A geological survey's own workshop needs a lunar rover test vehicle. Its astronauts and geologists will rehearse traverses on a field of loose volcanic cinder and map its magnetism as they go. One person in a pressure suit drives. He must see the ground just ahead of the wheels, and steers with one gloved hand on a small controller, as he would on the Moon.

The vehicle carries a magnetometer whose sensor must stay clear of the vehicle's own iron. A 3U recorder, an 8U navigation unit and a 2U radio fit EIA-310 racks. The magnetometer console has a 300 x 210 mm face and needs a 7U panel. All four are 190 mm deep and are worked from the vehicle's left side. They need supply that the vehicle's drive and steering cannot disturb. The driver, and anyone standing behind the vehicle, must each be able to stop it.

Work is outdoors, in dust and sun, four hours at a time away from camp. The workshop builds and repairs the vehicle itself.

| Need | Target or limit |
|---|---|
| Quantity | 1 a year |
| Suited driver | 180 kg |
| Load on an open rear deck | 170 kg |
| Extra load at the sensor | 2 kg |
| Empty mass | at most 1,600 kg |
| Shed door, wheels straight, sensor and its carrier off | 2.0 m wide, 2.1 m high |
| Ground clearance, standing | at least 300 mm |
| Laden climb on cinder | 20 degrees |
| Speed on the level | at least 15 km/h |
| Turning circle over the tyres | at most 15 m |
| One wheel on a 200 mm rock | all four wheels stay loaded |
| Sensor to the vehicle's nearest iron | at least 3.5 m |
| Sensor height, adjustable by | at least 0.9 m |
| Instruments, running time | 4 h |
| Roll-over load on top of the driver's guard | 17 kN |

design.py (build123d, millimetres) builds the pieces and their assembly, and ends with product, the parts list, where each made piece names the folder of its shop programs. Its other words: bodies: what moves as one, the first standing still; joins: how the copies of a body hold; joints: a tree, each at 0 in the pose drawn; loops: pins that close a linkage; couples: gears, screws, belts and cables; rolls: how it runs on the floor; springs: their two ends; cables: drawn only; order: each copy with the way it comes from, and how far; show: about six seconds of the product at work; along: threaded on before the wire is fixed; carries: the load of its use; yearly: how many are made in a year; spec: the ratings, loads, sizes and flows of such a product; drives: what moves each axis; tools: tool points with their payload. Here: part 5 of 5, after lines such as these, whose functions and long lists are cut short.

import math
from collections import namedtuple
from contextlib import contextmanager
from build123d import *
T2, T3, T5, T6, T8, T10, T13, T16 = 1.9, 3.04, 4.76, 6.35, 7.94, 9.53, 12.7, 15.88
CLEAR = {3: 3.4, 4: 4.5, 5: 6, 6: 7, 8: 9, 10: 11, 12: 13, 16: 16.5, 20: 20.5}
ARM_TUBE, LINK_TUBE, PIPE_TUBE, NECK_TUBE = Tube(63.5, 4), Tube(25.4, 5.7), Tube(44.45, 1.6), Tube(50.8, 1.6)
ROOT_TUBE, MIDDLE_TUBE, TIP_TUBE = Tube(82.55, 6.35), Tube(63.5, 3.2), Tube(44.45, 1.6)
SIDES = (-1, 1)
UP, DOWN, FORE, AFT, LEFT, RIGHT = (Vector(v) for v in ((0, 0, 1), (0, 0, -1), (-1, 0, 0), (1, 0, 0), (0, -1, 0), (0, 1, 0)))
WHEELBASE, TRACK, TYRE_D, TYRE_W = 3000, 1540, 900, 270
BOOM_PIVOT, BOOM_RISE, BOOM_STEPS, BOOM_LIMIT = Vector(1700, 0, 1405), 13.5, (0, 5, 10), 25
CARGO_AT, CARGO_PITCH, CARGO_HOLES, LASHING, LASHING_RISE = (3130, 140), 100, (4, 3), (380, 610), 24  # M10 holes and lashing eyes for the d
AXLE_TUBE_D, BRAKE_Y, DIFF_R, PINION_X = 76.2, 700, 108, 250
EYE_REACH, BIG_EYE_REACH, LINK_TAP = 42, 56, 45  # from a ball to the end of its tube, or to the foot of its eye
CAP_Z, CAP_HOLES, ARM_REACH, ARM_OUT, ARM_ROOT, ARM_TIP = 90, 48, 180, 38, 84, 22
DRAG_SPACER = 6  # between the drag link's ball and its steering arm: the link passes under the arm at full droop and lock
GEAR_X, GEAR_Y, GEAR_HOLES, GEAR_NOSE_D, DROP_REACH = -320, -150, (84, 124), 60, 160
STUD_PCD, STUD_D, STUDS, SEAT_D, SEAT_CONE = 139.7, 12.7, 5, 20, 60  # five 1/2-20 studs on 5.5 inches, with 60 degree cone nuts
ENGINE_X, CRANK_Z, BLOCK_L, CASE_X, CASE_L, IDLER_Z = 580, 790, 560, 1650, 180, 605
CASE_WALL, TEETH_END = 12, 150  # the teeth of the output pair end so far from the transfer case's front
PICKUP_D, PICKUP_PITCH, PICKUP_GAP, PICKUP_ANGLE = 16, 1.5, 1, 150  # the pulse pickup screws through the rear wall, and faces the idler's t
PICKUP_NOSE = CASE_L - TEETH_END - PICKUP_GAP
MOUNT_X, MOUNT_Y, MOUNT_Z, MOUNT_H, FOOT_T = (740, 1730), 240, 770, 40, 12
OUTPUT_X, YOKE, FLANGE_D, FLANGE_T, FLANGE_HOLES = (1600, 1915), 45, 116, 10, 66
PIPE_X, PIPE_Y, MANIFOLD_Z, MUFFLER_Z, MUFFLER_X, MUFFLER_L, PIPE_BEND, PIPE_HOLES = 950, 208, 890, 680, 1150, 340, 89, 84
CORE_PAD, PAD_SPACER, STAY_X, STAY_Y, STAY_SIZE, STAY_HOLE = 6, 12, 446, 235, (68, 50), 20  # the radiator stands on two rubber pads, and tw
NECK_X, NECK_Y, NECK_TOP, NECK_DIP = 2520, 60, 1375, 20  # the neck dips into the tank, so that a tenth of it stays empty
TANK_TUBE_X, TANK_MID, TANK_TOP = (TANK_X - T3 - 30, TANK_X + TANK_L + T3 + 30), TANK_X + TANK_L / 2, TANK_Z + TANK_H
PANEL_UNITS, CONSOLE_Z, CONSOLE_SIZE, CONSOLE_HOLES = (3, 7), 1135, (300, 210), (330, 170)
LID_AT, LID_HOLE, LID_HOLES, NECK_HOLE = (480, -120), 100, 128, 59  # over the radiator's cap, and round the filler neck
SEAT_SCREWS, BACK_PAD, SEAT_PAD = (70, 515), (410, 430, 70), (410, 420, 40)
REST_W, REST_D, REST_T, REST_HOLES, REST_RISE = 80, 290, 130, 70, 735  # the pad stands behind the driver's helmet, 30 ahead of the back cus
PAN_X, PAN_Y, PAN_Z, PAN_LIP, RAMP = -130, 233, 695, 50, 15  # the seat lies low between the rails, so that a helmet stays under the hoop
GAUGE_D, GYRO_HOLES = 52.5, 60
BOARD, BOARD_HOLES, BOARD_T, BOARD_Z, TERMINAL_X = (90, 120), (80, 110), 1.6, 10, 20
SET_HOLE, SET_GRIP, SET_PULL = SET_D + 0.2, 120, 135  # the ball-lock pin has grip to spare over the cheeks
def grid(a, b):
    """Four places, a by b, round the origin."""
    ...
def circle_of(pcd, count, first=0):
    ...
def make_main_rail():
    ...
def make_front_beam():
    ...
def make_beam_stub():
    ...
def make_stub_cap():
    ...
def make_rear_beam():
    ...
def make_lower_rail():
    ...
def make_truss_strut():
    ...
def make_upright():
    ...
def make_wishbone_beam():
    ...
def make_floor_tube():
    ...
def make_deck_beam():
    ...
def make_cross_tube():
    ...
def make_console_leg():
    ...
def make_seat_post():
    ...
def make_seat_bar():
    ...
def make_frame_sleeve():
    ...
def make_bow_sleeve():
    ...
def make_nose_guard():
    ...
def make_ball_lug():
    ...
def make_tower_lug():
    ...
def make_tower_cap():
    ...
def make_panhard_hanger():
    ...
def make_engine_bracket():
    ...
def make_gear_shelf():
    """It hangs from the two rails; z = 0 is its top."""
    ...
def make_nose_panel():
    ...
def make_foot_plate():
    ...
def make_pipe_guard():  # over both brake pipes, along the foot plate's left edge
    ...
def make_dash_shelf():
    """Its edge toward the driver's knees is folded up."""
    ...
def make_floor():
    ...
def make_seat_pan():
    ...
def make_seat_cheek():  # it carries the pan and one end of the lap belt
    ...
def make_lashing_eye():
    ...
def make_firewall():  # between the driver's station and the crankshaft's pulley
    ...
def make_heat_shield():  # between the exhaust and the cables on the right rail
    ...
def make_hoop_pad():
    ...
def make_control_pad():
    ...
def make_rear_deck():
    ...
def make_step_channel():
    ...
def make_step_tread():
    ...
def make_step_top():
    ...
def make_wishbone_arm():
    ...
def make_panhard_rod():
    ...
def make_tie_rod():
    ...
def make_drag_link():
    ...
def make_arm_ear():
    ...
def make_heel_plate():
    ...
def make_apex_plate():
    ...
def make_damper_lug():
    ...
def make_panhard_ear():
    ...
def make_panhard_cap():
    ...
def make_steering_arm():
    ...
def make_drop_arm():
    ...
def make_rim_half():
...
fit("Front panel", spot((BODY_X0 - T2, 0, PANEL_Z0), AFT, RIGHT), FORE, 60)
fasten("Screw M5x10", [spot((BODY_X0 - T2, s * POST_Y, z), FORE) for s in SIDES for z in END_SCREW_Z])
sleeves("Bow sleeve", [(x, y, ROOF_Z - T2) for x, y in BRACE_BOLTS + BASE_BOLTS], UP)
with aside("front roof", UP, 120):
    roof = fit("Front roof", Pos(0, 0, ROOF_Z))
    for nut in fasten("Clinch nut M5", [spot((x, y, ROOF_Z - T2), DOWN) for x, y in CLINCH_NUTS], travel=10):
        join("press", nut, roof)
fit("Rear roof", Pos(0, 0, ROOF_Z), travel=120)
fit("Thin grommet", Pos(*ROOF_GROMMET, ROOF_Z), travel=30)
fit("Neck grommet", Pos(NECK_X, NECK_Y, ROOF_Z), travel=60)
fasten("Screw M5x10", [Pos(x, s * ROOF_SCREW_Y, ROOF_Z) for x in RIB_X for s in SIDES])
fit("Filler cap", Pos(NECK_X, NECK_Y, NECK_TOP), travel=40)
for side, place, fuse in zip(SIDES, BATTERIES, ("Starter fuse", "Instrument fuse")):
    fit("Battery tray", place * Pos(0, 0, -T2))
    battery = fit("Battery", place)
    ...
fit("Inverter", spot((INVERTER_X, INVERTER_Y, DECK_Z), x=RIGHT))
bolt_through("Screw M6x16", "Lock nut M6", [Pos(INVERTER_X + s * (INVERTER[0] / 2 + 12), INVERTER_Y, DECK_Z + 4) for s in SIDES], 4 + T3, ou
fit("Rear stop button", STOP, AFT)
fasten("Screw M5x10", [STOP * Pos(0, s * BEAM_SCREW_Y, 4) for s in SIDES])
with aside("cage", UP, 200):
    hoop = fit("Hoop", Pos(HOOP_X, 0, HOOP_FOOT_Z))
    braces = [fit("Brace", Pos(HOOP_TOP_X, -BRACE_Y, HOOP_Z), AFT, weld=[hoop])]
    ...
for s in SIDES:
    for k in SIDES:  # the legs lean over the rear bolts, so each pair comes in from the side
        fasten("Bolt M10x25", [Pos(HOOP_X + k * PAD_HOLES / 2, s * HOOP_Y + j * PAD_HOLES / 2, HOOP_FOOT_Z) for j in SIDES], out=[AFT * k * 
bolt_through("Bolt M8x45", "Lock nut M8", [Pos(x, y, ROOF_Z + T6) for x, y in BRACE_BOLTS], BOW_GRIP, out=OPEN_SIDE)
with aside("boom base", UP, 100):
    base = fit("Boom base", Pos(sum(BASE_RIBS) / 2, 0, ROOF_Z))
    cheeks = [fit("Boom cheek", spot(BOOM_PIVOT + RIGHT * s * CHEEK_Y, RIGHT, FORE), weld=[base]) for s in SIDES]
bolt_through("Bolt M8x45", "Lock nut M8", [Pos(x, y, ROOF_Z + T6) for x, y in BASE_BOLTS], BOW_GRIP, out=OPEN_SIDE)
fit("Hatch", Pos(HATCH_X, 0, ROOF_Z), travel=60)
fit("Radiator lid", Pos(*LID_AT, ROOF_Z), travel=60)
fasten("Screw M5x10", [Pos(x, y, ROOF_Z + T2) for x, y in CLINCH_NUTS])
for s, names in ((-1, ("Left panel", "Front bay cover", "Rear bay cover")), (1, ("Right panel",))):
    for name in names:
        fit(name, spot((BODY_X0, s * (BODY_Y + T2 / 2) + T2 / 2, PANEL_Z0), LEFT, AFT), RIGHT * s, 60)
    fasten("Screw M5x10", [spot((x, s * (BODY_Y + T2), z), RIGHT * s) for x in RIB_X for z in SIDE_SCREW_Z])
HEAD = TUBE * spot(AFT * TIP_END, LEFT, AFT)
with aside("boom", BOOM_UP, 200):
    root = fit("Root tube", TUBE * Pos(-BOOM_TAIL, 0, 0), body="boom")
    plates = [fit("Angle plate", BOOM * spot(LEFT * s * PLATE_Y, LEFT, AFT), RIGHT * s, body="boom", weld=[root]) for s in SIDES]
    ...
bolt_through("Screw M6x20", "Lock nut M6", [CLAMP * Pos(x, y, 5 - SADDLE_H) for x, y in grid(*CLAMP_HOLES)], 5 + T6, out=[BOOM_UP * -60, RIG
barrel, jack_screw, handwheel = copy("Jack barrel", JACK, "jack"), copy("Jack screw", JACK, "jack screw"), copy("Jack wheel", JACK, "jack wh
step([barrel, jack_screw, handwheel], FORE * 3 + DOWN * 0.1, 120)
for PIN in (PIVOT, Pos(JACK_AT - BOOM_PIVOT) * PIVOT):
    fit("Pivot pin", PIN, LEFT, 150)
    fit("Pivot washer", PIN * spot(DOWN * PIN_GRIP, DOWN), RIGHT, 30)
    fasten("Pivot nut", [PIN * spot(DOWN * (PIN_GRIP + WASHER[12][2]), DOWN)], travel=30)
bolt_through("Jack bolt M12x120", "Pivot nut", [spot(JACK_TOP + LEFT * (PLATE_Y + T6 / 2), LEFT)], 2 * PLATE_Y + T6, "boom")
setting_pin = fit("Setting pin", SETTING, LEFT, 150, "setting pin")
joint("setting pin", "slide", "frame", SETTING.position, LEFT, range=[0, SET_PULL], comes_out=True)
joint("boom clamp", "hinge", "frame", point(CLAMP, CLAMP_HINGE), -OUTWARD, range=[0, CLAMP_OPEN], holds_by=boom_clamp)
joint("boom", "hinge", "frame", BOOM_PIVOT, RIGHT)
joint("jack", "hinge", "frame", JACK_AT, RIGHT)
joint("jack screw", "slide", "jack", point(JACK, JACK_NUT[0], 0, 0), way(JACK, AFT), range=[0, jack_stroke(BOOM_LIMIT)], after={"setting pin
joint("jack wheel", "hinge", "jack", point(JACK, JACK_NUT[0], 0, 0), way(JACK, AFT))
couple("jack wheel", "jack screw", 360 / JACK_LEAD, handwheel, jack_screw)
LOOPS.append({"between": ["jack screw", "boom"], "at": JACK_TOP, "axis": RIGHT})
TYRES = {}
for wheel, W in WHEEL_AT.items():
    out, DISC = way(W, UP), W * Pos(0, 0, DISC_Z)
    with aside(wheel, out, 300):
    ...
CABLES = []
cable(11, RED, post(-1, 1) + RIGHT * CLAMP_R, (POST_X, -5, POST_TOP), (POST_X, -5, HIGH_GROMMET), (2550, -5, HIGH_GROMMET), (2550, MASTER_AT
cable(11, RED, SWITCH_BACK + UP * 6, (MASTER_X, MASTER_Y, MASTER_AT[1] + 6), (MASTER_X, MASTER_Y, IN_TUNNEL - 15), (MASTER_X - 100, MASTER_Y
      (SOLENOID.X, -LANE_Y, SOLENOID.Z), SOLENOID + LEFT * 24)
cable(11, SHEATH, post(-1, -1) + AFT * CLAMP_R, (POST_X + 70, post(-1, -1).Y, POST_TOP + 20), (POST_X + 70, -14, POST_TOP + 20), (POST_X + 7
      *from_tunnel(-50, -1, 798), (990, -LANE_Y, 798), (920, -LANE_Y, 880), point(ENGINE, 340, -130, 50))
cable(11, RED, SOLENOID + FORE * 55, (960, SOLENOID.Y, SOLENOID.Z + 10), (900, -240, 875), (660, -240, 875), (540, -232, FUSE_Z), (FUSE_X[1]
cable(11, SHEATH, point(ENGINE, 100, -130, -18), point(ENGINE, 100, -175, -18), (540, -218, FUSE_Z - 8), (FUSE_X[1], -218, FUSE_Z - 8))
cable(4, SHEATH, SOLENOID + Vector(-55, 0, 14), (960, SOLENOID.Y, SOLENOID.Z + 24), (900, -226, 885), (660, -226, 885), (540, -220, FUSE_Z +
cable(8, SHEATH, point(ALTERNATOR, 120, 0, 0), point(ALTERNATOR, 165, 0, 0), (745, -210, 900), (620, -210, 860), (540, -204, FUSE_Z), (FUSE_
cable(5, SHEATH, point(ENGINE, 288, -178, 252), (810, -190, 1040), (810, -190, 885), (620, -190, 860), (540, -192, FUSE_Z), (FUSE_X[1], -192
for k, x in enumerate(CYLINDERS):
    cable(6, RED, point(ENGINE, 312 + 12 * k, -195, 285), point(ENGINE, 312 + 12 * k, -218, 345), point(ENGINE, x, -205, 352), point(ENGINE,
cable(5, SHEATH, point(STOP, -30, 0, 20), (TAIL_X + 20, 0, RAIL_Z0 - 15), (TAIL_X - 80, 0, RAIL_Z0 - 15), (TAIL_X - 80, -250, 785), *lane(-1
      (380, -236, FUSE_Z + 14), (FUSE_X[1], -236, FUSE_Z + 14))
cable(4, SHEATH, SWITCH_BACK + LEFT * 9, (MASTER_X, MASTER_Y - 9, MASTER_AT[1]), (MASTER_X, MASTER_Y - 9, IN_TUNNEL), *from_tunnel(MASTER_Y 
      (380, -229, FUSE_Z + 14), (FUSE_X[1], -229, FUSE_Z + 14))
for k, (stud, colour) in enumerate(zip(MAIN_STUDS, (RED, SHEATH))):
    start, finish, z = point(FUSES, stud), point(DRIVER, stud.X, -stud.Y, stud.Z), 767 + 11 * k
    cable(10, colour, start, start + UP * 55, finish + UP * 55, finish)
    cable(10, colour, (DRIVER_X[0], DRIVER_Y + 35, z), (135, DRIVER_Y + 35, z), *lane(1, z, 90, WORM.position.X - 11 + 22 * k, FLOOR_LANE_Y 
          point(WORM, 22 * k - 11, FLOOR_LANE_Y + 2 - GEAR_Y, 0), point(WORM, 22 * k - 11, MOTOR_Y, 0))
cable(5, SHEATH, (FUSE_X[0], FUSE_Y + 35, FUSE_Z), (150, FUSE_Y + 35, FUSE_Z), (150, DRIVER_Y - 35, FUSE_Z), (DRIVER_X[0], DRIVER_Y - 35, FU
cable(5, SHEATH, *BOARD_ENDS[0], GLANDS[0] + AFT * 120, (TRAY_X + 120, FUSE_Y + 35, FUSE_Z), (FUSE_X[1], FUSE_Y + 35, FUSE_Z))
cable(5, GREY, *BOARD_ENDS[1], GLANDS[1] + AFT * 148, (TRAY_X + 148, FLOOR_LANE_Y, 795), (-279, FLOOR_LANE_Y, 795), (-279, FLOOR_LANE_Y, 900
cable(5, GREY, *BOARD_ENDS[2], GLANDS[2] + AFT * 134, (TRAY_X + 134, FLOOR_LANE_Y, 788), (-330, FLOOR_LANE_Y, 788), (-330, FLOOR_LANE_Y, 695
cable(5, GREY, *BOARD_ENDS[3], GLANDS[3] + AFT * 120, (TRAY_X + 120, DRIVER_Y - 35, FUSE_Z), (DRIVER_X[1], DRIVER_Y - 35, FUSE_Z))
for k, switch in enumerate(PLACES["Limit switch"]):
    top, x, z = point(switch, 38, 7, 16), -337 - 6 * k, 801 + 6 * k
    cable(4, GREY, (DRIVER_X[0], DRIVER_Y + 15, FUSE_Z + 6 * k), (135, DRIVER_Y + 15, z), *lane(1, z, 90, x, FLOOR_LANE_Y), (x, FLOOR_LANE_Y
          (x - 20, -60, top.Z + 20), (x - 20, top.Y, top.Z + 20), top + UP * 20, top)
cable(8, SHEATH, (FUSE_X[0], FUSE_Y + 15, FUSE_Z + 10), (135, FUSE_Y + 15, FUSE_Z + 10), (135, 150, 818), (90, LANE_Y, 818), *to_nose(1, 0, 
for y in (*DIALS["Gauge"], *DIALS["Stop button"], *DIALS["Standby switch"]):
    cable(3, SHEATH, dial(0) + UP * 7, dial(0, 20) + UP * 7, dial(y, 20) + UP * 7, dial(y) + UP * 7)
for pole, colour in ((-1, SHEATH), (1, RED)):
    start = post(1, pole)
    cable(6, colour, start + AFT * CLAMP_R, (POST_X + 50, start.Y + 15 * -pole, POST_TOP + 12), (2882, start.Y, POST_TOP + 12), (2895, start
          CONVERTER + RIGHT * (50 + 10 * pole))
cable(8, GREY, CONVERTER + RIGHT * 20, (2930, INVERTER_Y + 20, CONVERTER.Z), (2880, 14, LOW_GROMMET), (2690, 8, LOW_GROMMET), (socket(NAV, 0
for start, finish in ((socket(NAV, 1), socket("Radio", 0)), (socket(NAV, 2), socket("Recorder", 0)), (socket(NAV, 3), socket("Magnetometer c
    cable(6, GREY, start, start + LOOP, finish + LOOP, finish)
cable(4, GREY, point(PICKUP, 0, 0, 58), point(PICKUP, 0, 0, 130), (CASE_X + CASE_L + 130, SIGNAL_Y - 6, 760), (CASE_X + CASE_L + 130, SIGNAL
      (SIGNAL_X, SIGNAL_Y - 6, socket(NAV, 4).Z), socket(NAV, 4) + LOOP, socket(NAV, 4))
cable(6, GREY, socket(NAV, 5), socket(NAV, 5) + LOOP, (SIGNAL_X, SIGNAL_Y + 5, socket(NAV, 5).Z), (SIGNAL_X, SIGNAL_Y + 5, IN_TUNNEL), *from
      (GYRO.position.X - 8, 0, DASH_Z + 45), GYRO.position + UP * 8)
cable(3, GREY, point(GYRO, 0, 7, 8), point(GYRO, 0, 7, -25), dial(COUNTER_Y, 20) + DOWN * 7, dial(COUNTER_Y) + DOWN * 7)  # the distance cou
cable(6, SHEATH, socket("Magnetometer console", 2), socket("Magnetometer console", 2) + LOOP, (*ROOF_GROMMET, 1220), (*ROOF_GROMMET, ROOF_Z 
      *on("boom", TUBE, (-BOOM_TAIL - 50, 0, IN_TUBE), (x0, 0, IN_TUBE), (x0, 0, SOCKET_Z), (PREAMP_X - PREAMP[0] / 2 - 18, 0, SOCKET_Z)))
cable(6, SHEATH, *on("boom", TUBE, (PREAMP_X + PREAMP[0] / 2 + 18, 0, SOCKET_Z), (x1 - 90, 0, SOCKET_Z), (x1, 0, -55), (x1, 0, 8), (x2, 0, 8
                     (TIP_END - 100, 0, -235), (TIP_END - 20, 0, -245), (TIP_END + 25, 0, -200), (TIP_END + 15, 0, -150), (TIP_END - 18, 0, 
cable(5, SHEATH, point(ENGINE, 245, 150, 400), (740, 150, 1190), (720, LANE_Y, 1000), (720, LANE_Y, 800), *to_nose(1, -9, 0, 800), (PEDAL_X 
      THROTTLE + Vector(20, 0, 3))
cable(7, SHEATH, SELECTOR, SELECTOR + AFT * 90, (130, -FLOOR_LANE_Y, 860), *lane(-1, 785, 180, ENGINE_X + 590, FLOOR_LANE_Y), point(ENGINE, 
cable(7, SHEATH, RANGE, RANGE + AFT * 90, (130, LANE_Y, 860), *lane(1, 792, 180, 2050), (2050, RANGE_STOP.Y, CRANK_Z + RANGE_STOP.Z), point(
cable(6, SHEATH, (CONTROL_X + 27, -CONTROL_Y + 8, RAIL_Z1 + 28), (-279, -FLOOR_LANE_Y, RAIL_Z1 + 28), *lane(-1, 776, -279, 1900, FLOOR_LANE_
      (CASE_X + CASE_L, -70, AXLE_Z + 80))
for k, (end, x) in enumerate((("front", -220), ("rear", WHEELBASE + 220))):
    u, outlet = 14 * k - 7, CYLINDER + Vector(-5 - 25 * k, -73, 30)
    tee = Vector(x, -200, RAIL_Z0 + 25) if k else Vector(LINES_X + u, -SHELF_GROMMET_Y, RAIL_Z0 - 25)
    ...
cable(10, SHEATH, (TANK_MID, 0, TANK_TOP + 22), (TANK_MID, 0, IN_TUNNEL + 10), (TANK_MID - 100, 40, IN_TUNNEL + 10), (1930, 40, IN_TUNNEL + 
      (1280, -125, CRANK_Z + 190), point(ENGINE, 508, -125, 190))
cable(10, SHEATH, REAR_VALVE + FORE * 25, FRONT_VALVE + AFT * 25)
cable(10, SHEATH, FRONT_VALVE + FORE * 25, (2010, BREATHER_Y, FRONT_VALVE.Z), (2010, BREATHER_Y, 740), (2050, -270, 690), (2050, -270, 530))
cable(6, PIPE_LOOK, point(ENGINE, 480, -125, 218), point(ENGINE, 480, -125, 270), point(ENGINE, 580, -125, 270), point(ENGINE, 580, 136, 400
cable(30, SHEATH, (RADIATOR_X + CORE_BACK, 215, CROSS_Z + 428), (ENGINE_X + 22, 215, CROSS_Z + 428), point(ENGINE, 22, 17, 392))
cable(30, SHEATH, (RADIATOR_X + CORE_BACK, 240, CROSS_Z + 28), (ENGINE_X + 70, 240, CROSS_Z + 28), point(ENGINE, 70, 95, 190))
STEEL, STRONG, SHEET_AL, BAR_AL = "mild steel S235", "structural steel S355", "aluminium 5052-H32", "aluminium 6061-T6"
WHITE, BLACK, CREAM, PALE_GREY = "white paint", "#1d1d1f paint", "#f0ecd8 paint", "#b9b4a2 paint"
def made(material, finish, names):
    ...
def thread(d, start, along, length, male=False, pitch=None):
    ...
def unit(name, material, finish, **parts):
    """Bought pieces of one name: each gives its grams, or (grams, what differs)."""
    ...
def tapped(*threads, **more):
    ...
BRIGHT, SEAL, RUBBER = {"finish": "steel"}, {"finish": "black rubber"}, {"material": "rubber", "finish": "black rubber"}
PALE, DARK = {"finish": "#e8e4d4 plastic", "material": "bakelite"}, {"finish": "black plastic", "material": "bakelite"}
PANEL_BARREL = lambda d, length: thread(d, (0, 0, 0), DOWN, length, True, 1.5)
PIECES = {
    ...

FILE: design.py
    **made(STEEL, BLACK, "Tank bottom, Tank top, Tank end, Filler neck, Fan guard, Skid plate, Battery tray, Battery strap"),
    **made(STEEL, "steel", "Tank baffle"),
    **made(SHEET_AL, WHITE, "Left panel, Front bay cover, Rear bay cover, Right panel, Front panel, Rear panel, Front roof, Rear roof, Hatch, Radiator lid, Seat back, Dashboard, Gear cover"),
    **made(SHEET_AL, BLACK, "Rack panel"),
    **made(BAR_AL, WHITE, "Boom base, Boom cheek, Root tube, Angle plate, Jack ear, Middle tube, Tip tube"),
    **made(BAR_AL, "aluminium", "Root sleeve, Tip sleeve"),
    **made("phosphor bronze", "bronze", "Pivot bush"),
    **made("stainless steel 303", "stainless steel", "Pivot pin"),
    **made("acetal (POM)", "#f1efd0 plastic", "Sensor cheek, Tip plug"),
    **made("FR4", "green", "Amplifier board"),
    **{name: {"bought": f"{standard} {name.split()[-1]}"} for standard, names in {
        "ISO4017": "Bolt M6x50, Bolt M6x55, Bolt M8x16, Bolt M8x45, Bolt M10x20, Bolt M10x25, Bolt M12x30, Bolt M16x80, Bolt M16x90, Bolt M20x100",
        "ISO7045": "Screw M3x6, Screw M4x12", "ISO4762": "Cap screw M5x12",
        "ISO7040": "Lock nut M5, Lock nut M6, Lock nut M8, Lock nut M10, Lock nut M12, Lock nut M16, Lock nut M20", "ISO4035": "Jam nut M16", "CLINCH": "Clinch nut M5"}.items() for name in names.split(", ")},
    **{name: {"bought": size, "material": "stainless steel 316", "finish": "stainless steel"} for name, size in {
        **{f"Screw {size}": f"ISO7380 {size}" for size in ("M5x10", "M5x12", "M5x16", "M6x12", "M6x16", "M6x20", "M6x40")},
        "Boom bolt M8x100": "ISO4017 M8x100", "Jack bolt M12x120": "ISO4017 M12x120", "Boom nut M8": "ISO7040 M8", "Pivot washer": "ISO7089 M12", "Pivot nut": "ISO7040 M12"}.items()},
    **{name: {"bought": size, "material": "brass", "finish": "brass"} for name, size in {"Brass screw M6x65": "ISO4017 M6x65", "Brass screw M6x80": "ISO4017 M6x80", "Brass nut M6": "ISO7040 M6"}.items()},
    "Gland": {"bought": "GLAND M16"},
    "Dowel": {"bought": "ISO2338 12x30"},
    **unit("lock nut M16 x 1.5 for a cable gland", "brass", "brass", Gland_nut=(3, tapped(thread(16, (0, 0, 0), UP, 3, pitch=1.5)))),
    **unit("large washer M20, ISO 7093", "steel", "zinc steel", Sector_washer=78),
    **unit("pair of truck drive axles, 5.4:1 hypoid reducers, self-locking differentials, closed knuckles on taper bearings 30204, 280 mm drum brakes", "steel", BLACK,
           Front_axle_housing=(43500, {"finish": PALE_GREY}), Rear_axle_housing=(44000, {"finish": PALE_GREY}), Differential=(11000, BRIGHT), Pinion=(2300, tapped(*(thread(10, at, FORE, 12) for at in flange_holes(PINION_X)), **BRIGHT)),
           Knuckle=(5600, tapped(*(thread(12, Vector(x, y) + up * CAP_Z, -up, CAP_TAP) for up in (UP, DOWN) for x, y in grid(CAP_HOLES, CAP_HOLES)))),
           Spindle=4800, Brake_shoe=900, Hub=(11500, tapped(*(thread(STUD_D, (x, y, DISC_Z), UP, 28, True, 1.27) for x, y in circle_of(STUD_PCD, STUDS)), finish="#b3202c paint")),
           Stub_shaft=2800, Front_half_shaft=(4400, BRIGHT), Rear_half_shaft=6000, Taper_bearing=(370, BRIGHT), Pinion_bearing=(220, BRIGHT), Kingpin_bearing=(125, BRIGHT), Hub_seal=(40, SEAL), Pinion_seal=(20, SEAL)),
    **unit("bar-lug tractor tyre 900 x 270 with inner tube, 22.5 inch rim, 70 kPa", "rubber NR", "#463e38 rubber", Tyre=27000),
    **unit("tyre valve TR15, with cap", "rubber", "black rubber", Tyre_valve=9),
    **unit("blanking plug for a 16 mm hole", "rubber", "black rubber", Rim_plug=3),
    **unit("wheel nut 1/2-20, 60 degree cone", "steel", "zinc steel", Wheel_nut=(30, tapped(thread(STUD_D, DOWN * NUT_CONE, UP, NUT_CONE + NUT_TOP, pitch=1.27)))),
    **unit("rod end M16, sealed, with wide ball", "steel", "zinc steel", Rod_end=(170, tapped(thread(16, AFT * 26, AFT, EYE_REACH + 6, True))), Rod_end_ball=80),
    **unit("hardened spacer for an M16 rod end, 30 x 6", "steel", "zinc steel", Rod_end_spacer=23),
    **unit("forged weld-on eye with sealed spherical bearing, 20 mm bore, wide ball, 70 kN", "steel", PALE_GREY, Wishbone_end=620, Wishbone_ball=(160, BRIGHT)),
    **unit("coil-over damper, 190 mm stroke, with 50 mm progressive bump stop and spring of 35 N/mm, 390 mm free", "steel", BLACK,
           Damper_body=1900, Damper_rod=(850, {"finish": "chrome"}), Damper_ball=(80, BRIGHT), Coil_spring=(1900, {"material": "spring steel"}), Bump_stop=(70, {"material": "rubber", "finish": "#c9a13a rubber"})),
    **unit("Cardan propeller shaft with sliding spline, 27 x 82 crosses", "steel", BLACK, Flange_yoke=1100, Cross=(700, BRIGHT), Slip_yoke=1500, Front_shaft=5500, Rear_shaft=3500),

    **unit("petrol motor, 4 cylinders, 2.2 l, 50 kW, 150 N m, with starter, 12 V 60 A alternator, three-speed automatic gearbox and 2.5:1 transfer gearbox with front disconnect", "cast iron", "#3b4a44 paint",
           Engine=(150000, tapped(*(thread(8, PORT + AFT * s * PIPE_HOLES / 2, UP, 16) for s in SIDES))), Crankshaft=(38000, {"material": "steel", **BRIGHT}), Fan=(1900, {"material": "steel", "finish": BLACK}),
           Alternator=(4200, {"material": "aluminium", "finish": "aluminium"}), Alternator_rotor=(550, {"material": "steel", **BRIGHT}), Fan_belt=(70, RUBBER), Starter=(7500, {"finish": BLACK}),
           Air_cleaner=(2200, {"material": "steel", "finish": BLACK}), Gearbox=(30000, tapped(*(thread(8, HANGER + AFT * s * 28, LEFT, 20) for s in SIDES), finish="#55585a paint")),
           Gearbox_shaft=(26000, {"material": "steel", **BRIGHT}), Transfer_case=(30000, tapped(thread(PICKUP_D, PICKUP_SEAT, FORE, CASE_WALL, pitch=PICKUP_PITCH), finish="#55585a paint")),
           Idler=(16000, {"material": "steel", **BRIGHT}), Pulse_pickup=(80, tapped(thread(PICKUP_D, (0, 0, 0), DOWN, PICKUP_NOSE, True, PICKUP_PITCH), **DARK)),
           Output_shaft=(11000, tapped(*(thread(10, at, along, 12) for x, along in zip(OUTPUT_X, (AFT, FORE)) for at in flange_holes(x - CASE_X)), material="steel", **BRIGHT))),
    **unit("captive engine mount 70 x 40, M12 studs, snubbed at 5 mm each way", "steel and rubber", "black rubber", Engine_mount=(520, tapped(thread(12, (0, 0, 0), DOWN, 24, True), thread(12, UP * MOUNT_H, UP, 31, True)))),
    **unit("muffler 112 x 340, 1.75 inch stub and two-bolt flange", "stainless steel 304", "stainless steel", Muffler=(2900, tapped(*(thread(8, point(OUTLET, s * PIPE_HOLES / 2, 0, 0), FORE, T13) for s in SIDES)))),
    **unit("radiator 590 x 450 with fan shroud and 0.9 bar cap, filled", "brass", BLACK, Radiator=(17000, tapped(*(thread(5, at, FORE, 11) for at in SHROUD_BOSSES), *(thread(6, at, UP, 14) for at in CORE_FEET)))),
    **unit("radiator mounting pad 36 x 6, with steel spacer", "rubber", "black rubber", Radiator_pad=7, Pad_spacer=(4, {"material": "steel", "finish": "zinc steel"})),
    **unit("foil-faced glass mat, 12 mm, self-adhesive", "glass fibre", "aluminium", Heat_mat=450),
    **unit("two-bolt exhaust gasket, 1.75 inch, 84 mm centres", "copper", "copper", Exhaust_gasket=25),
    **unit("weld-in fuel pickup, 8 mm barb", "steel", "steel", Fuel_pickup=90),
    **unit("weld-on tank sump 100 x 45, with drain plug", "steel", BLACK, Sump=330),
    **unit("weld-in tank breather with roll-over float valve, 6 mm barbs, the spare one capped", "steel", "steel", Breather=110),
    **unit("weld-on filler collar, 2 inch", "steel", "steel", Filler_collar=(115, tapped(thread(NECK_TUBE.d, UP * 10, UP, 20, True, 2)))),
    **unit("sealed filler cap, 2 inch", "aluminium", WHITE, Filler_cap=(170, tapped(thread(NECK_TUBE.d, UP * 10, UP, 20, pitch=2)))),
    **unit("steering gear motor, 12 V 750 W 3000 rpm, 50:1 planetary reducer and self-locking 20:1 worm gearbox, with 5k potentiometer and two limit switches", "steel", BLACK,
           Steering_box=(8500, tapped(*(thread(12, (x, y, 0), UP, GEAR_FOOT) for x, y in grid(*GEAR_HOLES)))), Steering_motor=6200, Armature=(3900, {"finish": "copper"}), Worm_shaft=(2400, BRIGHT),
           Sector_shaft=(1900, tapped(thread(20, UP * SECTOR_END, DOWN, 31, True), **BRIGHT)), Potentiometer=(25, DARK), Limit_switch=(10, DARK)),
    **unit("single-axis hand stick with 5k potentiometer and centring spring", "aluminium", BLACK, Stick_box=900, Steering_stick=(260, {"material": "bakelite", "finish": "#5a2a22 plastic"})),
    **unit("ratchet parking brake lever", "steel", WHITE, Lever_base=650, Parking_lever=600),
    **unit("floor brake pedal 5:1 with return spring and tandem master cylinder 22 x 30", "aluminium", BLACK, Master_cylinder=900, Brake_pedal=480),
    **unit("cable gear selector, gated P-R-N-D-2-1 with reverse lock-out and neutral-start switch", "steel", WHITE, Selector_gate=950, Gear_selector=420),
    **unit("cable transfer lever with detents, 2H-4H-N-4L", "steel", WHITE, Transfer_gate=950, Transfer_lever=420),
    **unit("floor throttle pedal with return spring", "aluminium", BLACK, Throttle_base=120, Throttle_pedal=480),
    **unit("vinyl seat pad 410 x 420 x 40", "foam", "#a8623c paint", Seat_cushion=900),
    **unit("vinyl back pad 410 x 430 x 70", "foam", "#a8623c paint", Back_cushion=1150),
    **unit("lap belt, 48 mm, with lever buckle and steel end plates", "webbing and steel", "#77746a paint", Lap_belt=350),
    **unit("round vinyl head pad on a plywood back", "plywood and vinyl", "black rubber", Helmet_rest=(1300, tapped(*(thread(6, (s * REST_HOLES / 2, 0, 0), UP, 14) for s in SIDES)))),
    **unit("52 mm gauge, 12 V: distance counter or voltmeter", "steel", "black plastic", Gauge=(170, tapped(PANEL_BARREL(52, 22)))),
    **unit("ring nut M52 x 1.5", "PA6", "black plastic", Gauge_ring=(7, tapped(thread(52, (0, 0, 0), UP, 6, pitch=1.5)))),
    **unit("ring nut M22 x 1.5", "brass", "brass", Panel_nut=(11, tapped(thread(22, (0, 0, 0), UP, 5, pitch=1.5)))),
    **unit("latching stop button, 22 mm, 10 A, normally closed", "PA6", "red plastic", Stop_button=(55, tapped(PANEL_BARREL(22, 22)))),
    **unit("ignition and start switch, 22 mm, 30 A", "zinc", "chrome", Ignition_switch=(80, tapped(PANEL_BARREL(22, 22)))),
    **unit("spring-centred left-right switch with fault lamp, 22 mm, 12 V 5 A", "zinc", "black plastic", Standby_switch=(80, tapped(PANEL_BARREL(22, 22)))),
    **unit("battery master switch with early-break auxiliary contact, 22 mm, 12 V 250 A", "bakelite", "red plastic", Master_switch=(60, tapped(PANEL_BARREL(22, 22)))),
    **unit("latching stop button in a sealed box, 10 A, normally closed", "PC", "#c8281e plastic", Rear_stop_button=190),
    **unit("gyrocompass, 115 V 400 Hz 20 W, on rubber isolators", "aluminium", BLACK, Gyrocompass=(1500, tapped(*(thread(5, (x, y, 0), UP, 11) for x, y in grid(GYRO_HOLES, GYRO_HOLES))))),
    **unit("sealed fuse box, 12 V: six fuses to 125 A, ignition relay, and main contactor 200 A for the steering", "bakelite", "black plastic", Fuse_box=1100),
    **unit("four-quadrant motor controller, 12 V, 80 A, current limit 110 A, with stall timer and thermal fold-back; 0 to 5 V speed, enable, jog and limit inputs", "aluminium", "aluminium", Motor_controller=1400),
    **unit("die-cast box 150 x 120 x 55, IP65", "aluminium", "#8a8d8f paint", Amplifier_box=(420, tapped(
        *(thread(4, (x, y, AMP_BOX[2]), DOWN, 10.4) for x, y in grid(*AMP_PILLARS)), *(thread(3, (x, y, BOARD_Z), DOWN, 7.8) for x, y in grid(*BOARD_HOLES)),
        *(thread(16, (AMP_BOX[0] / 2, y, GLAND_Z), FORE, AMP_WALL, pitch=1.5) for y in GLAND_Y)))),
    **unit("gasketed lid 150 x 120, IP65", "aluminium", "#8a8d8f paint", Amplifier_lid=145),
    **unit("lead-acid battery 12 V 80 Ah, group 24", "lead and plastic", "black plastic", Battery=21000),
    **unit("battery terminal clamp", "brass", "brass", Battery_clamp=75),
    **unit("battery terminal clamp with 200 A fuse and insulating cap", "brass and PA6", "red plastic", Starter_fuse=150),
    **unit("battery terminal clamp with 30 A fuse and insulating cap", "brass and PA6", "red plastic", Instrument_fuse=150),
    **unit("sponge strip 36 x 10, self-adhesive", "foam", "black rubber", Battery_pad=9),
    **unit("instrument converter and gyro inverter, 12 V to 28 V 150 W and 115 V 400 Hz", "aluminium", BLACK, Inverter=4500),
    **unit("19 inch tape recorder, 3U, 28 V 25 W", "aluminium", BLACK, Recorder=8000, Recorder_knob=(25, PALE)),
    **unit("19 inch navigation unit, 8U, 28 V 40 W", "aluminium", CREAM, Navigation_unit=19000, Navigation_dial=(40, DARK)),
    **unit("19 inch radio, 2U, 28 V 30 W", "aluminium", BLACK, Radio=5000, Radio_knob=(14, PALE)),
    **unit("rubidium magnetometer console, 28 V 30 W", "aluminium", CREAM, Magnetometer_console=(10000, tapped(*(thread(5, (x, y, 0), DOWN, 10) for x, y in grid(*CONSOLE_HOLES)))), Console_knob=(40, DARK)),
    **unit("rubidium sensor preamplifier, 28 V 3 W", "aluminium", CREAM, Preamplifier=(900, tapped(*(thread(6, (x - sum(TIP_BOLTS) / 2, 0, 0), DOWN, 20) for x in TIP_BOLTS)))),
    **unit("rubidium vapour magnetometer sensor, potted, 28 V 10 W", "glass-epoxy", "#f1efd0 plastic", Sensor=1100),
    **unit("cushioned loom clip 65 x 22, for an M5 screw", "PA6", "black plastic", Loom_clip=8),
    **unit("push-in grommet for a 12 mm hole in a 3.2 mm wall, 7 mm bore", "rubber", "black rubber", Cable_bush=1),
    **unit("push-in grommet for a 12 mm hole in a 1.6 mm wall, 7 mm bore", "rubber", "black rubber", Thin_cable_bush=1),
    **unit("ball-lock pin 16 x 120", "stainless steel 316", "stainless steel", Setting_pin=270),
    **unit("hinged tube clamp for 3.25 inch, rubber-lined, with over-centre latch", "aluminium", WHITE, Clamp_saddle=370, Clamp_cap=160),
    **unit("screw jack with handwheel, self-locking lead screw Tr 16 x 2, 10 kN, 130 mm stroke", "phosphor bronze", WHITE,
           Jack_barrel=1150, Jack_screw=(750, {"material": "stainless steel 303", **BRIGHT}), Jack_wheel=570),
    **{name: {"bought": f"grommet for a 40 mm hole in {sheet} mm sheet", **RUBBER, "grams": 8} for name, sheet in (("Thin grommet", 2), ("Grommet", 3), ("Thick grommet", 10))},
    **unit("grommet for a 20 mm hole in 3 mm sheet, 12 mm bore", "rubber", "black rubber", Stay_grommet=3),
    **unit("grommet for a 2 inch pipe, in a 59 mm hole in 2 mm sheet", "rubber NBR", "black rubber", Neck_grommet=11),
}


def axles(front=(0, 0), rear=(0, 0)):
    """How far each axle is swung and rolled."""
    return {f"{end} axle.{move}": value for end, values in zip(ENDS, (front, rear)) for move, value in zip(("lean", "turn"), values)}


def copies(name, piece):
    return [place * piece for place in PLACES[name]]


if __name__ == "__main__":
    assembly = Compound(children=[
        *copies("Main rail", make_main_rail()),  # Main rail
        *copies("Front beam", make_front_beam()),  # Front beam
        *copies("Beam stub", make_beam_stub()),  # Beam stub
        *copies("Stub cap", make_stub_cap()),  # Stub cap
        *copies("Rear beam", make_rear_beam()),  # Rear beam
        *copies("Floor tube", make_floor_tube()),  # Floor tube
        *copies("Deck beam", make_deck_beam()),  # Deck beam
        *copies("Cross tube", make_cross_tube()),  # Cross tube
        *copies("Firewall", make_firewall()),  # Firewall
        *copies("Heat shield", make_heat_shield()),  # Heat shield
        *copies("Upright", make_upright()),  # Upright
        *copies("Lower rail", make_lower_rail()),  # Lower rail
        *copies("Truss strut", make_truss_strut()),  # Truss strut
        *copies("Wishbone beam", make_wishbone_beam()),  # Wishbone beam
        *copies("Ball lug", make_ball_lug()),  # Ball lug
        *copies("Tower lug", make_tower_lug()),  # Tower lug
        *copies("Tower cap", make_tower_cap()),  # Tower cap
        *copies("Panhard hanger", make_panhard_hanger()),  # Panhard hanger
        *copies("Engine bracket", make_engine_bracket()),  # Engine bracket
        *copies("Nose panel", make_nose_panel()),  # Nose panel
        *copies("Gear shelf", make_gear_shelf()),  # Gear shelf
        *copies("Nose guard", make_nose_guard()),  # Nose guard
        *copies("Foot plate", make_foot_plate()),  # Foot plate
        *copies("Pipe guard", make_pipe_guard()),  # Pipe guard
        *copies("Console leg", make_console_leg()),  # Console leg
        *copies("Dash shelf", make_dash_shelf()),  # Dash shelf
        *copies("Floor", make_floor()),  # Floor
        *copies("Seat post", make_seat_post()),  # Seat post
        *copies("Seat bar", make_seat_bar()),  # Seat bar
        *copies("Rest bracket", make_rest_bracket()),  # Rest bracket
        *copies("Seat cheek", make_seat_cheek()),  # Seat cheek
        *copies("Seat pan", make_seat_pan()),  # Seat pan
        *copies("Hoop pad", make_hoop_pad()),  # Hoop pad
        *copies("Control pad", make_control_pad()),  # Control pad
        *copies("Rear deck", make_rear_deck()),  # Rear deck
        *copies("Lashing eye", make_lashing_eye()),  # Lashing eye
        *copies("Step channel", make_step_channel()),  # Step channel
        *copies("Step tread", make_step_tread()),  # Step tread
        *copies("Step top", make_step_top()),  # Step top
        *copies("Loom clip", make_loom_clip()),  # Loom clip
        *copies("Screw M5x10", make_screw("ISO7380", 5, 10)),  # Screw M5x10
        *copies("Front axle housing", make_front_axle()),  # Front axle housing
        *copies("Differential", make_differential()),  # Differential
        *copies("Pinion", make_pinion()),  # Pinion
        *copies("Pinion bearing", make_ring(35.2, 62, 18)),  # Pinion bearing
        *copies("Pinion seal", make_ring(35.2, 52, 10)),  # Pinion seal
        *copies("Taper bearing", make_ring(50.2, 80, 20)),  # Taper bearing
        *copies("Spindle", make_spindle()),  # Spindle
        *copies("Hub", make_hub()),  # Hub
        *copies("Hub seal", make_ring(62.2, 80, 10)),  # Hub seal
        *copies("Brake shoe", make_brake_shoe()),  # Brake shoe
        *copies("Knuckle", make_knuckle()),  # Knuckle
        *copies("Front half shaft", make_front_half_shaft()),  # Front half shaft
        *copies("Kingpin bearing", make_ring(KINGPIN_D + 0.2, KINGPIN_SEAT, KINGPIN_W)),  # Kingpin bearing
        *copies("Stub shaft", make_stub_shaft()),  # Stub shaft
        *copies("Arm ear", make_arm_ear()),  # Arm ear
        *copies("Heel plate", make_heel_plate()),  # Heel plate
        *copies("Damper lug", make_damper_lug()),  # Damper lug
        *copies("Wishbone arm", make_wishbone_arm()),  # Wishbone arm
        *copies("Apex plate", make_apex_plate()),  # Apex plate
        *copies("Panhard ear", make_panhard_ear()),  # Panhard ear
        *copies("Panhard cap", make_panhard_cap()),  # Panhard cap
        *copies("Wishbone end", make_wishbone_end()),  # Wishbone end
        *copies("Wishbone ball", make_eye_ball(20)),  # Wishbone ball
        *copies("Panhard rod", make_panhard_rod()),  # Panhard rod
        *copies("Rod end", make_rod_end(16, 16, EYE_REACH)),  # Rod end
        *copies("Rod end ball", make_eye_ball(16)),  # Rod end ball
        *copies("Jam nut M16", make_nut(16, *THIN_NUT[16])),  # Jam nut M16
        *copies("Bolt M16x80", make_bolt(16, 80)),  # Bolt M16x80
        *copies("Lock nut M16", make_nut(16, *LOCK_NUT[16])),  # Lock nut M16
        *copies("Coil spring", make_coil_spring()),  # Coil spring
        *copies("Damper body", make_damper_body()),  # Damper body
        *copies("Damper rod", make_damper_rod()),  # Damper rod
        *copies("Bump stop", make_bump_stop()),  # Bump stop
        *copies("Damper ball", make_eye_ball(16)),  # Damper ball
        *copies("Dowel", make_dowel()),  # Dowel
        *copies("Steering arm", make_steering_arm()),  # Steering arm
        *copies("Bolt M12x30", make_bolt(12, 30)),  # Bolt M12x30
        *copies("Tie rod", make_tie_rod()),  # Tie rod
        *copies("Bolt M20x100", make_bolt(20, 100)),  # Bolt M20x100
        *copies("Lock nut M20", make_nut(20, *LOCK_NUT[20])),  # Lock nut M20
        *copies("Rear axle housing", make_rear_axle()),  # Rear axle housing
        *copies("Rear half shaft", make_rear_half_shaft()),  # Rear half shaft
        *copies("Sector shaft", make_sector_shaft()),  # Sector shaft
        *copies("Worm shaft", make_worm_shaft()),  # Worm shaft
        *copies("Armature", make_armature()),  # Armature
        *copies("Steering motor", make_steering_motor()),  # Steering motor
        *copies("Steering box", make_steering_box()),  # Steering box
        *copies("Potentiometer", make_potentiometer()),  # Potentiometer
        *copies("Limit switch", make_limit_switch()),  # Limit switch
        *copies("Bolt M10x20", make_bolt(10, 20)),  # Bolt M10x20
        *copies("Drop arm", make_drop_arm()),  # Drop arm
        *copies("Sector washer", make_ring(*WASHER[20])),  # Sector washer
        *copies("Drag link", make_drag_link()),  # Drag link
        *copies("Rod end spacer", make_ring(CLEAR[16], 30, DRAG_SPACER)),  # Rod end spacer
        *copies("Bolt M16x90", make_bolt(16, 90)),  # Bolt M16x90
        *copies("Engine mount", make_engine_mount()),  # Engine mount
        *copies("Lock nut M12", make_nut(12, *LOCK_NUT[12])),  # Lock nut M12
        *copies("Engine", make_engine()),  # Engine
        *copies("Crankshaft", make_crankshaft()),  # Crankshaft
        *copies("Fan", make_fan()),  # Fan
        *copies("Alternator rotor", make_alternator_rotor()),  # Alternator rotor
        *copies("Fan belt", make_fan_belt()),  # Fan belt
        *copies("Gearbox shaft", make_gearbox_shaft()),  # Gearbox shaft
        *copies("Idler", make_idler()),  # Idler
        *copies("Output shaft", make_output_shaft()),  # Output shaft
        *copies("Alternator", make_alternator()),  # Alternator
        *copies("Pulse pickup", make_pulse_pickup()),  # Pulse pickup
        *copies("Starter", make_starter()),  # Starter
        *copies("Air cleaner", make_air_cleaner()),  # Air cleaner
        *copies("Gearbox", make_gearbox()),  # Gearbox
        *copies("Transfer case", make_transfer_case()),  # Transfer case
        *copies("Muffler", make_muffler()),  # Muffler
        *copies("Down pipe", make_down_pipe()),  # Down pipe
        *copies("Tail pipe", make_tail_pipe()),  # Tail pipe
        *copies("Exhaust flange", make_exhaust_flange()),  # Exhaust flange
        *copies("Exhaust gasket", make_exhaust_gasket()),  # Exhaust gasket
        *copies("Bolt M8x16", make_bolt(8, 16)),  # Bolt M8x16
        *copies("Flange yoke", make_flange_yoke()),  # Flange yoke
        *copies("Cross", make_cross()),  # Cross
        *copies("Slip yoke", make_slip_yoke()),  # Slip yoke
        *copies("Front shaft", make_front_shaft()),  # Front shaft
        *copies("Rear shaft", make_rear_shaft()),  # Rear shaft
        *copies("Frame sleeve", make_frame_sleeve()),  # Frame sleeve
        *copies("Skid plate", make_skid_plate()),  # Skid plate
        *copies("Bolt M6x50", make_bolt(6, 50)),  # Bolt M6x50
        *copies("Lock nut M6", make_nut(6, *LOCK_NUT[6])),  # Lock nut M6

        *copies("Radiator pad", make_ring(PAD_SPACER, 36, CORE_PAD)),  # Radiator pad
        *copies("Pad spacer", make_ring(CLEAR[6], PAD_SPACER, CORE_PAD)),  # Pad spacer
        *copies("Radiator", make_radiator()),  # Radiator
        *copies("Bolt M6x55", make_bolt(6, 55)),  # Bolt M6x55
        *copies("Fan guard", make_fan_guard()),  # Fan guard
        *copies("Tank bottom", make_tank_bottom()),  # Tank bottom
        *copies("Sump", make_sump()),  # Sump
        *copies("Tank baffle", make_tank_baffle()),  # Tank baffle
        *copies("Tank top", make_tank_top()),  # Tank top
        *copies("Tank end", make_tank_end()),  # Tank end
        *copies("Filler neck", make_filler_neck()),  # Filler neck
        *copies("Filler collar", make_ring(NECK_TUBE.d - 6, NECK_TUBE.d, 30)),  # Filler collar
        *copies("Fuel pickup", make_fuel_pickup()),  # Fuel pickup
        *copies("Breather", make_breather()),  # Breather
        *copies("Fuse box", make_fuse_box()),  # Fuse box
        *copies("Screw M5x16", make_screw("ISO7380", 5, 16)),  # Screw M5x16
        *copies("Lock nut M5", make_nut(5, *LOCK_NUT[5])),  # Lock nut M5
        *copies("Amplifier box", make_amplifier_box()),  # Amplifier box
        *copies("Motor controller", make_motor_controller()),  # Motor controller
        *copies("Gland", make_gland()),  # Gland
        *copies("Gland nut", make_nut(16, 19, 3)),  # Gland nut
        *copies("Amplifier board", make_amplifier_board()),  # Amplifier board
        *copies("Screw M3x6", make_screw("ISO7045", 3, 6)),  # Screw M3x6
        *copies("Amplifier lid", make_amplifier_lid()),  # Amplifier lid
        *copies("Screw M4x12", make_screw("ISO7045", 4, 12)),  # Screw M4x12
        *copies("Grommet", make_grommet(T3)),  # Grommet
        *copies("Thick grommet", make_grommet(T10)),  # Thick grommet
        *copies("Gear cover", make_gear_cover()),  # Gear cover
        *copies("Master cylinder", make_master_cylinder()),  # Master cylinder
        *copies("Brake pedal", make_brake_pedal()),  # Brake pedal
        *copies("Screw M6x12", make_screw("ISO7380", 6, 12)),  # Screw M6x12
        *copies("Throttle base", make_throttle_base()),  # Throttle base
        *copies("Throttle pedal", make_throttle_pedal()),  # Throttle pedal
        *copies("Lever base", make_lever_base()),  # Lever base
        *copies("Parking lever", make_brake_lever()),  # Parking lever
        *copies("Stick box", make_stick_box()),  # Stick box
        *copies("Steering stick", make_stick()),  # Steering stick
        *copies("Selector gate", make_shifter_gate()),  # Selector gate
        *copies("Gear selector", make_shift_lever()),  # Gear selector
        *copies("Transfer gate", make_shifter_gate()),  # Transfer gate
        *copies("Transfer lever", make_shift_lever()),  # Transfer lever
        *copies("Dashboard", make_dashboard()),  # Dashboard
        *copies("Gauge", make_panel_unit(52, 26, (30, 0), (30, 6), (26, 8))),  # Gauge
        *copies("Gauge ring", make_ring(52, 62, 6)),  # Gauge ring
        *copies("Stop button", make_panel_unit(22, 26, *MUSHROOM)),  # Stop button
        *copies("Panel nut", make_nut(22, 27, 5)),  # Panel nut
        *copies("Ignition switch", make_panel_switch()),  # Ignition switch
        *copies("Standby switch", make_panel_switch()),  # Standby switch
        *copies("Gyrocompass", make_gyrocompass()),  # Gyrocompass
        *copies("Screw M5x12", make_screw("ISO7380", 5, 12)),  # Screw M5x12
        *copies("Seat cushion", make_seat_cushion()),  # Seat cushion
        *copies("Seat back", make_seat_back()),  # Seat back
        *copies("Screw M6x40", make_screw("ISO7380", 6, 40)),  # Screw M6x40
        *copies("Back cushion", make_cushion(*BACK_PAD)),  # Back cushion
        *copies("Lap belt", make_lap_belt()),  # Lap belt
        *copies("Bolt M10x25", make_bolt(10, 25)),  # Bolt M10x25
        *copies("Lock nut M10", make_nut(10, *LOCK_NUT[10])),  # Lock nut M10
        *copies("Helmet rest", make_helmet_rest()),  # Helmet rest
        *copies("Screw M6x20", make_screw("ISO7380", 6, 20)),  # Screw M6x20
        *copies("Sill", make_sill()),  # Sill
        *copies("Corner post", make_corner_post()),  # Corner post
        *copies("Bow", make_bow()),  # Bow
        *copies("Post", make_post()),  # Post
        *copies("Brace bow", make_brace_bow()),  # Brace bow
        *copies("Boom bow", make_boom_bow()),  # Boom bow
        *copies("Bay floor", make_bay_floor()),  # Bay floor
        *copies("Bulkhead", make_bulkhead()),  # Bulkhead
        *copies("Rack rail", make_rack_rail()),  # Rack rail
        *copies("Radiator stay", make_radiator_stay()),  # Radiator stay
        *copies("Stay grommet", make_grommet(T3, STAY_HOLE)),  # Stay grommet
        *copies("Heat mat", make_heat_mat()),  # Heat mat
        *copies("Recorder", make_rack_unit("Recorder")),  # Recorder
        *copies("Recorder knob", make_knob(44, 16)),  # Recorder knob
        *copies("Navigation unit", make_rack_unit("Navigation unit")),  # Navigation unit
        *copies("Navigation dial", make_knob(52, 18)),  # Navigation dial
        *copies("Radio", make_rack_unit("Radio")),  # Radio
        *copies("Radio knob", make_knob(34, 16)),  # Radio knob
        *copies("Rack panel", make_rack_panel()),  # Rack panel
        *copies("Magnetometer console", make_magnetometer_console()),  # Magnetometer console
        *copies("Console knob", make_knob(52, 18)),  # Console knob
        *copies("Cap screw M5x12", make_screw("ISO4762", 5, 12)),  # Cap screw M5x12
        *copies("Rear panel", make_rear_panel()),  # Rear panel
        *copies("Master switch", make_panel_switch()),  # Master switch
        *copies("Thin grommet", make_grommet(T2)),  # Thin grommet
        *copies("Front panel", make_front_panel()),  # Front panel
        *copies("Bow sleeve", make_bow_sleeve()),  # Bow sleeve
        *copies("Front roof", make_front_roof()),  # Front roof
        *copies("Clinch nut M5", make_clinch_nut()),  # Clinch nut M5
        *copies("Rear roof", make_rear_roof()),  # Rear roof
        *copies("Neck grommet", make_grommet(T2, NECK_HOLE)),  # Neck grommet
        *copies("Filler cap", make_filler_cap()),  # Filler cap
        *copies("Battery tray", make_battery_tray()),  # Battery tray
        *copies("Battery", make_battery()),  # Battery
        *copies("Battery strap", make_battery_strap()),  # Battery strap
        *copies("Battery pad", make_battery_pad()),  # Battery pad
        *copies("Screw M6x16", make_screw("ISO7380", 6, 16)),  # Screw M6x16
        *copies("Battery clamp", make_battery_clamp(fused=False)),  # Battery clamp
        *copies("Starter fuse", make_battery_clamp(fused=True)),  # Starter fuse
        *copies("Instrument fuse", make_battery_clamp(fused=True)),  # Instrument fuse
        *copies("Inverter", make_inverter()),  # Inverter
        *copies("Rear stop button", make_stop_box()),  # Rear stop button
        *copies("Hoop", make_hoop()),  # Hoop
        *copies("Brace", make_brace()),  # Brace
        *copies("Cage bar", make_cage_bar()),  # Cage bar
        *copies("Hoop foot", make_hoop_foot()),  # Hoop foot
        *copies("Brace foot", make_brace_foot()),  # Brace foot
        *copies("Clamp plate", make_clamp_plate()),  # Clamp plate
        *copies("Bolt M8x45", make_bolt(8, 45)),  # Bolt M8x45
        *copies("Lock nut M8", make_nut(8, *LOCK_NUT[8])),  # Lock nut M8
        *copies("Boom base", make_boom_base()),  # Boom base
        *copies("Boom cheek", make_boom_cheek()),  # Boom cheek
        *copies("Hatch", make_hatch()),  # Hatch
        *copies("Radiator lid", make_radiator_lid()),  # Radiator lid
        *copies("Left panel", make_left_panel()),  # Left panel
        *copies("Front bay cover", make_front_bay_cover()),  # Front bay cover
        *copies("Rear bay cover", make_rear_bay_cover()),  # Rear bay cover
        *copies("Right panel", make_right_panel()),  # Right panel
        *copies("Root tube", make_root_tube()),  # Root tube
        *copies("Angle plate", make_angle_plate()),  # Angle plate
        *copies("Pivot bush", make_pivot_bush()),  # Pivot bush
        *copies("Jack ear", make_jack_ear()),  # Jack ear
        *copies("Clamp saddle", make_clamp_saddle()),  # Clamp saddle
        *copies("Clamp cap", make_clamp_cap()),  # Clamp cap
        *copies("Root sleeve", make_root_sleeve()),  # Root sleeve
        *copies("Middle tube", make_middle_tube()),  # Middle tube
        *copies("Boom bolt M8x100", make_bolt(8, 100)),  # Boom bolt M8x100
        *copies("Boom nut M8", make_nut(8, *LOCK_NUT[8])),  # Boom nut M8
        *copies("Tip sleeve", make_tip_sleeve()),  # Tip sleeve
        *copies("Tip tube", make_tip_tube()),  # Tip tube
        *copies("Cable bush", make_cable_bush(MIDDLE_TUBE)),  # Cable bush
        *copies("Thin cable bush", make_cable_bush(TIP_TUBE)),  # Thin cable bush
        *copies("Preamplifier", make_preamplifier()),  # Preamplifier
        *copies("Brass screw M6x80", make_bolt(6, 80)),  # Brass screw M6x80
        *copies("Tip plug", make_tip_plug()),  # Tip plug
        *copies("Sensor", make_sensor()),  # Sensor
        *copies("Sensor cheek", make_sensor_cheek()),  # Sensor cheek
        *copies("Brass screw M6x65", make_bolt(6, 65)),  # Brass screw M6x65
        *copies("Brass nut M6", make_nut(6, *LOCK_NUT[6])),  # Brass nut M6
        *copies("Jack barrel", make_jack_barrel()),  # Jack barrel
        *copies("Jack screw", make_jack_screw()),  # Jack screw
        *copies("Jack wheel", make_jack_wheel()),  # Jack wheel
        *copies("Pivot pin", make_pivot_pin()),  # Pivot pin
        *copies("Pivot washer", make_ring(*WASHER[12])),  # Pivot washer
        *copies("Pivot nut", make_nut(12, *LOCK_NUT[12])),  # Pivot nut
        *copies("Jack bolt M12x120", make_bolt(12, 120)),  # Jack bolt M12x120
        *copies("Setting pin", make_ball_lock_pin()),  # Setting pin
        *copies("Tyre", make_tyre()),  # Tyre
        *copies("Rim half", make_rim_half()),  # Rim half
        *copies("Rim plug", make_valve_grommet(stem=False)),  # Rim plug
        *copies("Tyre valve", make_valve_grommet(stem=True)),  # Tyre valve
        *copies("Wheel disc", make_wheel_disc()),  # Wheel disc
        *copies("Wheel nut", make_wheel_nut()),  # Wheel nut
    ])

product = {
    "name": "Lunar rover test vehicle",
    "yearly": 1,
    "pieces": PIECES,
    "bodies": BODIES,
    "joins": JOINS,
    "joints": JOINTS,
    "loops": LOOPS,
    "couples": COUPLES,
    "springs": SPRINGS,
    "rolls": {"along": FORE, "wheels": [[wheel, tyre] for wheel, tyre in TYRES.items()], "driven_by": "rear left wheel"},
    "drives": [
        # 150 N m x 37.8 at 75% is 4,250 N m, and the converter's stall gives half as much again.
        {"joint": "rear left wheel", "by": [engine, crank], "rated": 4250, "peak": 6300, "speed": 600, "brake": True},
        # 2.39 N m x 1000 at 38% (planets 85%, self-locking worm 45%) at 78 A, and the peak at the controller's 110 A limit; 3.9 s from lock to lock
        {"joint": "steering", "by": [motor, armature], "rated": 900, "peak": 1270, "speed": 18},
    ],
    # The boom's head, the suited driver, and instruments on the rear deck.
    "tools": [{"on": "Sensor-1", "at": point(HEAD, -110, -110, 0), "payload_kg": 2}, {"on": pan, "at": Vector(PAN_X + 30, 0, PAN_Z), "payload_kg": 180},
              {"on": deck, "at": Vector(*CARGO_AT, DECK_Z), "payload_kg": 170}],
    "carries": [{"on": [pan], "newtons": 1800}, {"on": [deck], "newtons": 1700}],

    # Supply rails, each with its own return; none runs through the frame:
    #   12 V drive: starter battery 80 Ah with 200 A on its plus post, through the 250 A master switch to the starter (150 A) and on to the fuse box, all in 35 mm2.
    #     Fuse box: alternator 80 A; ignition and field 10 A; starter solenoid 15 A, by the key and the selector's neutral switch; gauges 1 A; amplifier board 2 A;
    #     steering 125 A, through the 200 A main contactor to the motor controller, and on to the motor (78 A rated) in 25 mm2.
    #     The controller holds the current to 110 A when the motor starts, reverses or stalls, folds it back after 5 s, and stops at the two limit switches.
    #     The amplifier board asks for a speed in proportion to the difference between the stick's potentiometer and the gear's. It enables the controller only
    #     while both read in range; otherwise the wheels stay as they are, the dashboard's lamp lights, and the standby switch steers by the jog inputs.
    #     Both stop buttons and the master switch's auxiliary contact lie in series with the key, and drop the ignition relay, the alternator's field and the main contactor.
    #     The brakes are hydraulic.
    #   12 V instruments: the second battery with 30 A on its plus post, to the converter (15 A, with its own switch). It lasts four hours, and is charged in camp.
    #   28 V 5 A: converter to navigation unit, radio, recorder and magnetometer console; the console feeds preamplifier and sensor by the boom cable.
    #   115 V 400 Hz 0.2 A, isolated and fused: converter, through the navigation unit, to the gyrocompass, with an earth core to each case.
    #   The pulse pickup reports to the navigation unit, and that to the distance counter.
    "cables": CABLES,
    "order": STEPS[0],
    "show": [
        {"move": {**axles(), "steering": 0, "steering stick": 0, "gear selector": 20, "transfer lever": 20, "throttle pedal": 10, "rear left wheel": 60}, "seconds": 0.8},
        {"move": {**axles(), "steering": 32, "steering stick": 32, "rear left wheel": 130}, "seconds": 1},
        {"move": {**axles(front=(-4, 3.5)), "steering": 0, "steering stick": 0, "rear left wheel": 200}, "seconds": 1},
        {"move": {**axles(rear=(4, 3.5)), "steering": -32, "steering stick": -32, "rear left wheel": 280}, "seconds": 1.2},
        {"move": {**axles(), "steering": 0, "steering stick": 0, "throttle pedal": 0, "brake pedal": 26, "rear left wheel": 330}, "seconds": 1},
        {"move": {**axles(), "parking lever": 25, "brake pedal": 0, "gear selector": 0, "setting pin": SET_PULL, "boom clamp": CLAMP_OPEN}, "seconds": 0.5},
        {"move": {**axles(), "jack screw": jack_stroke(BOOM_STEPS[-1])}, "seconds": 1.2},
        {"move": {**axles(), "setting pin": 0}, "seconds": 0.4},
    ],
    "spec": {
        "grams": 1400000,
        "size": [None, TRACK + TYRE_W, None],
        "volts": 12,
        "flows": [{"of": "petrol", "bar": 0.2, "in": [NECK_X, NECK_Y, NECK_TOP], "out": [TANK_MID, 0, TANK_TOP + 18], "bore": 5}],
        "mates": [["Wheel disc-1", f"PCD {STUD_PCD}"]],
    },
}
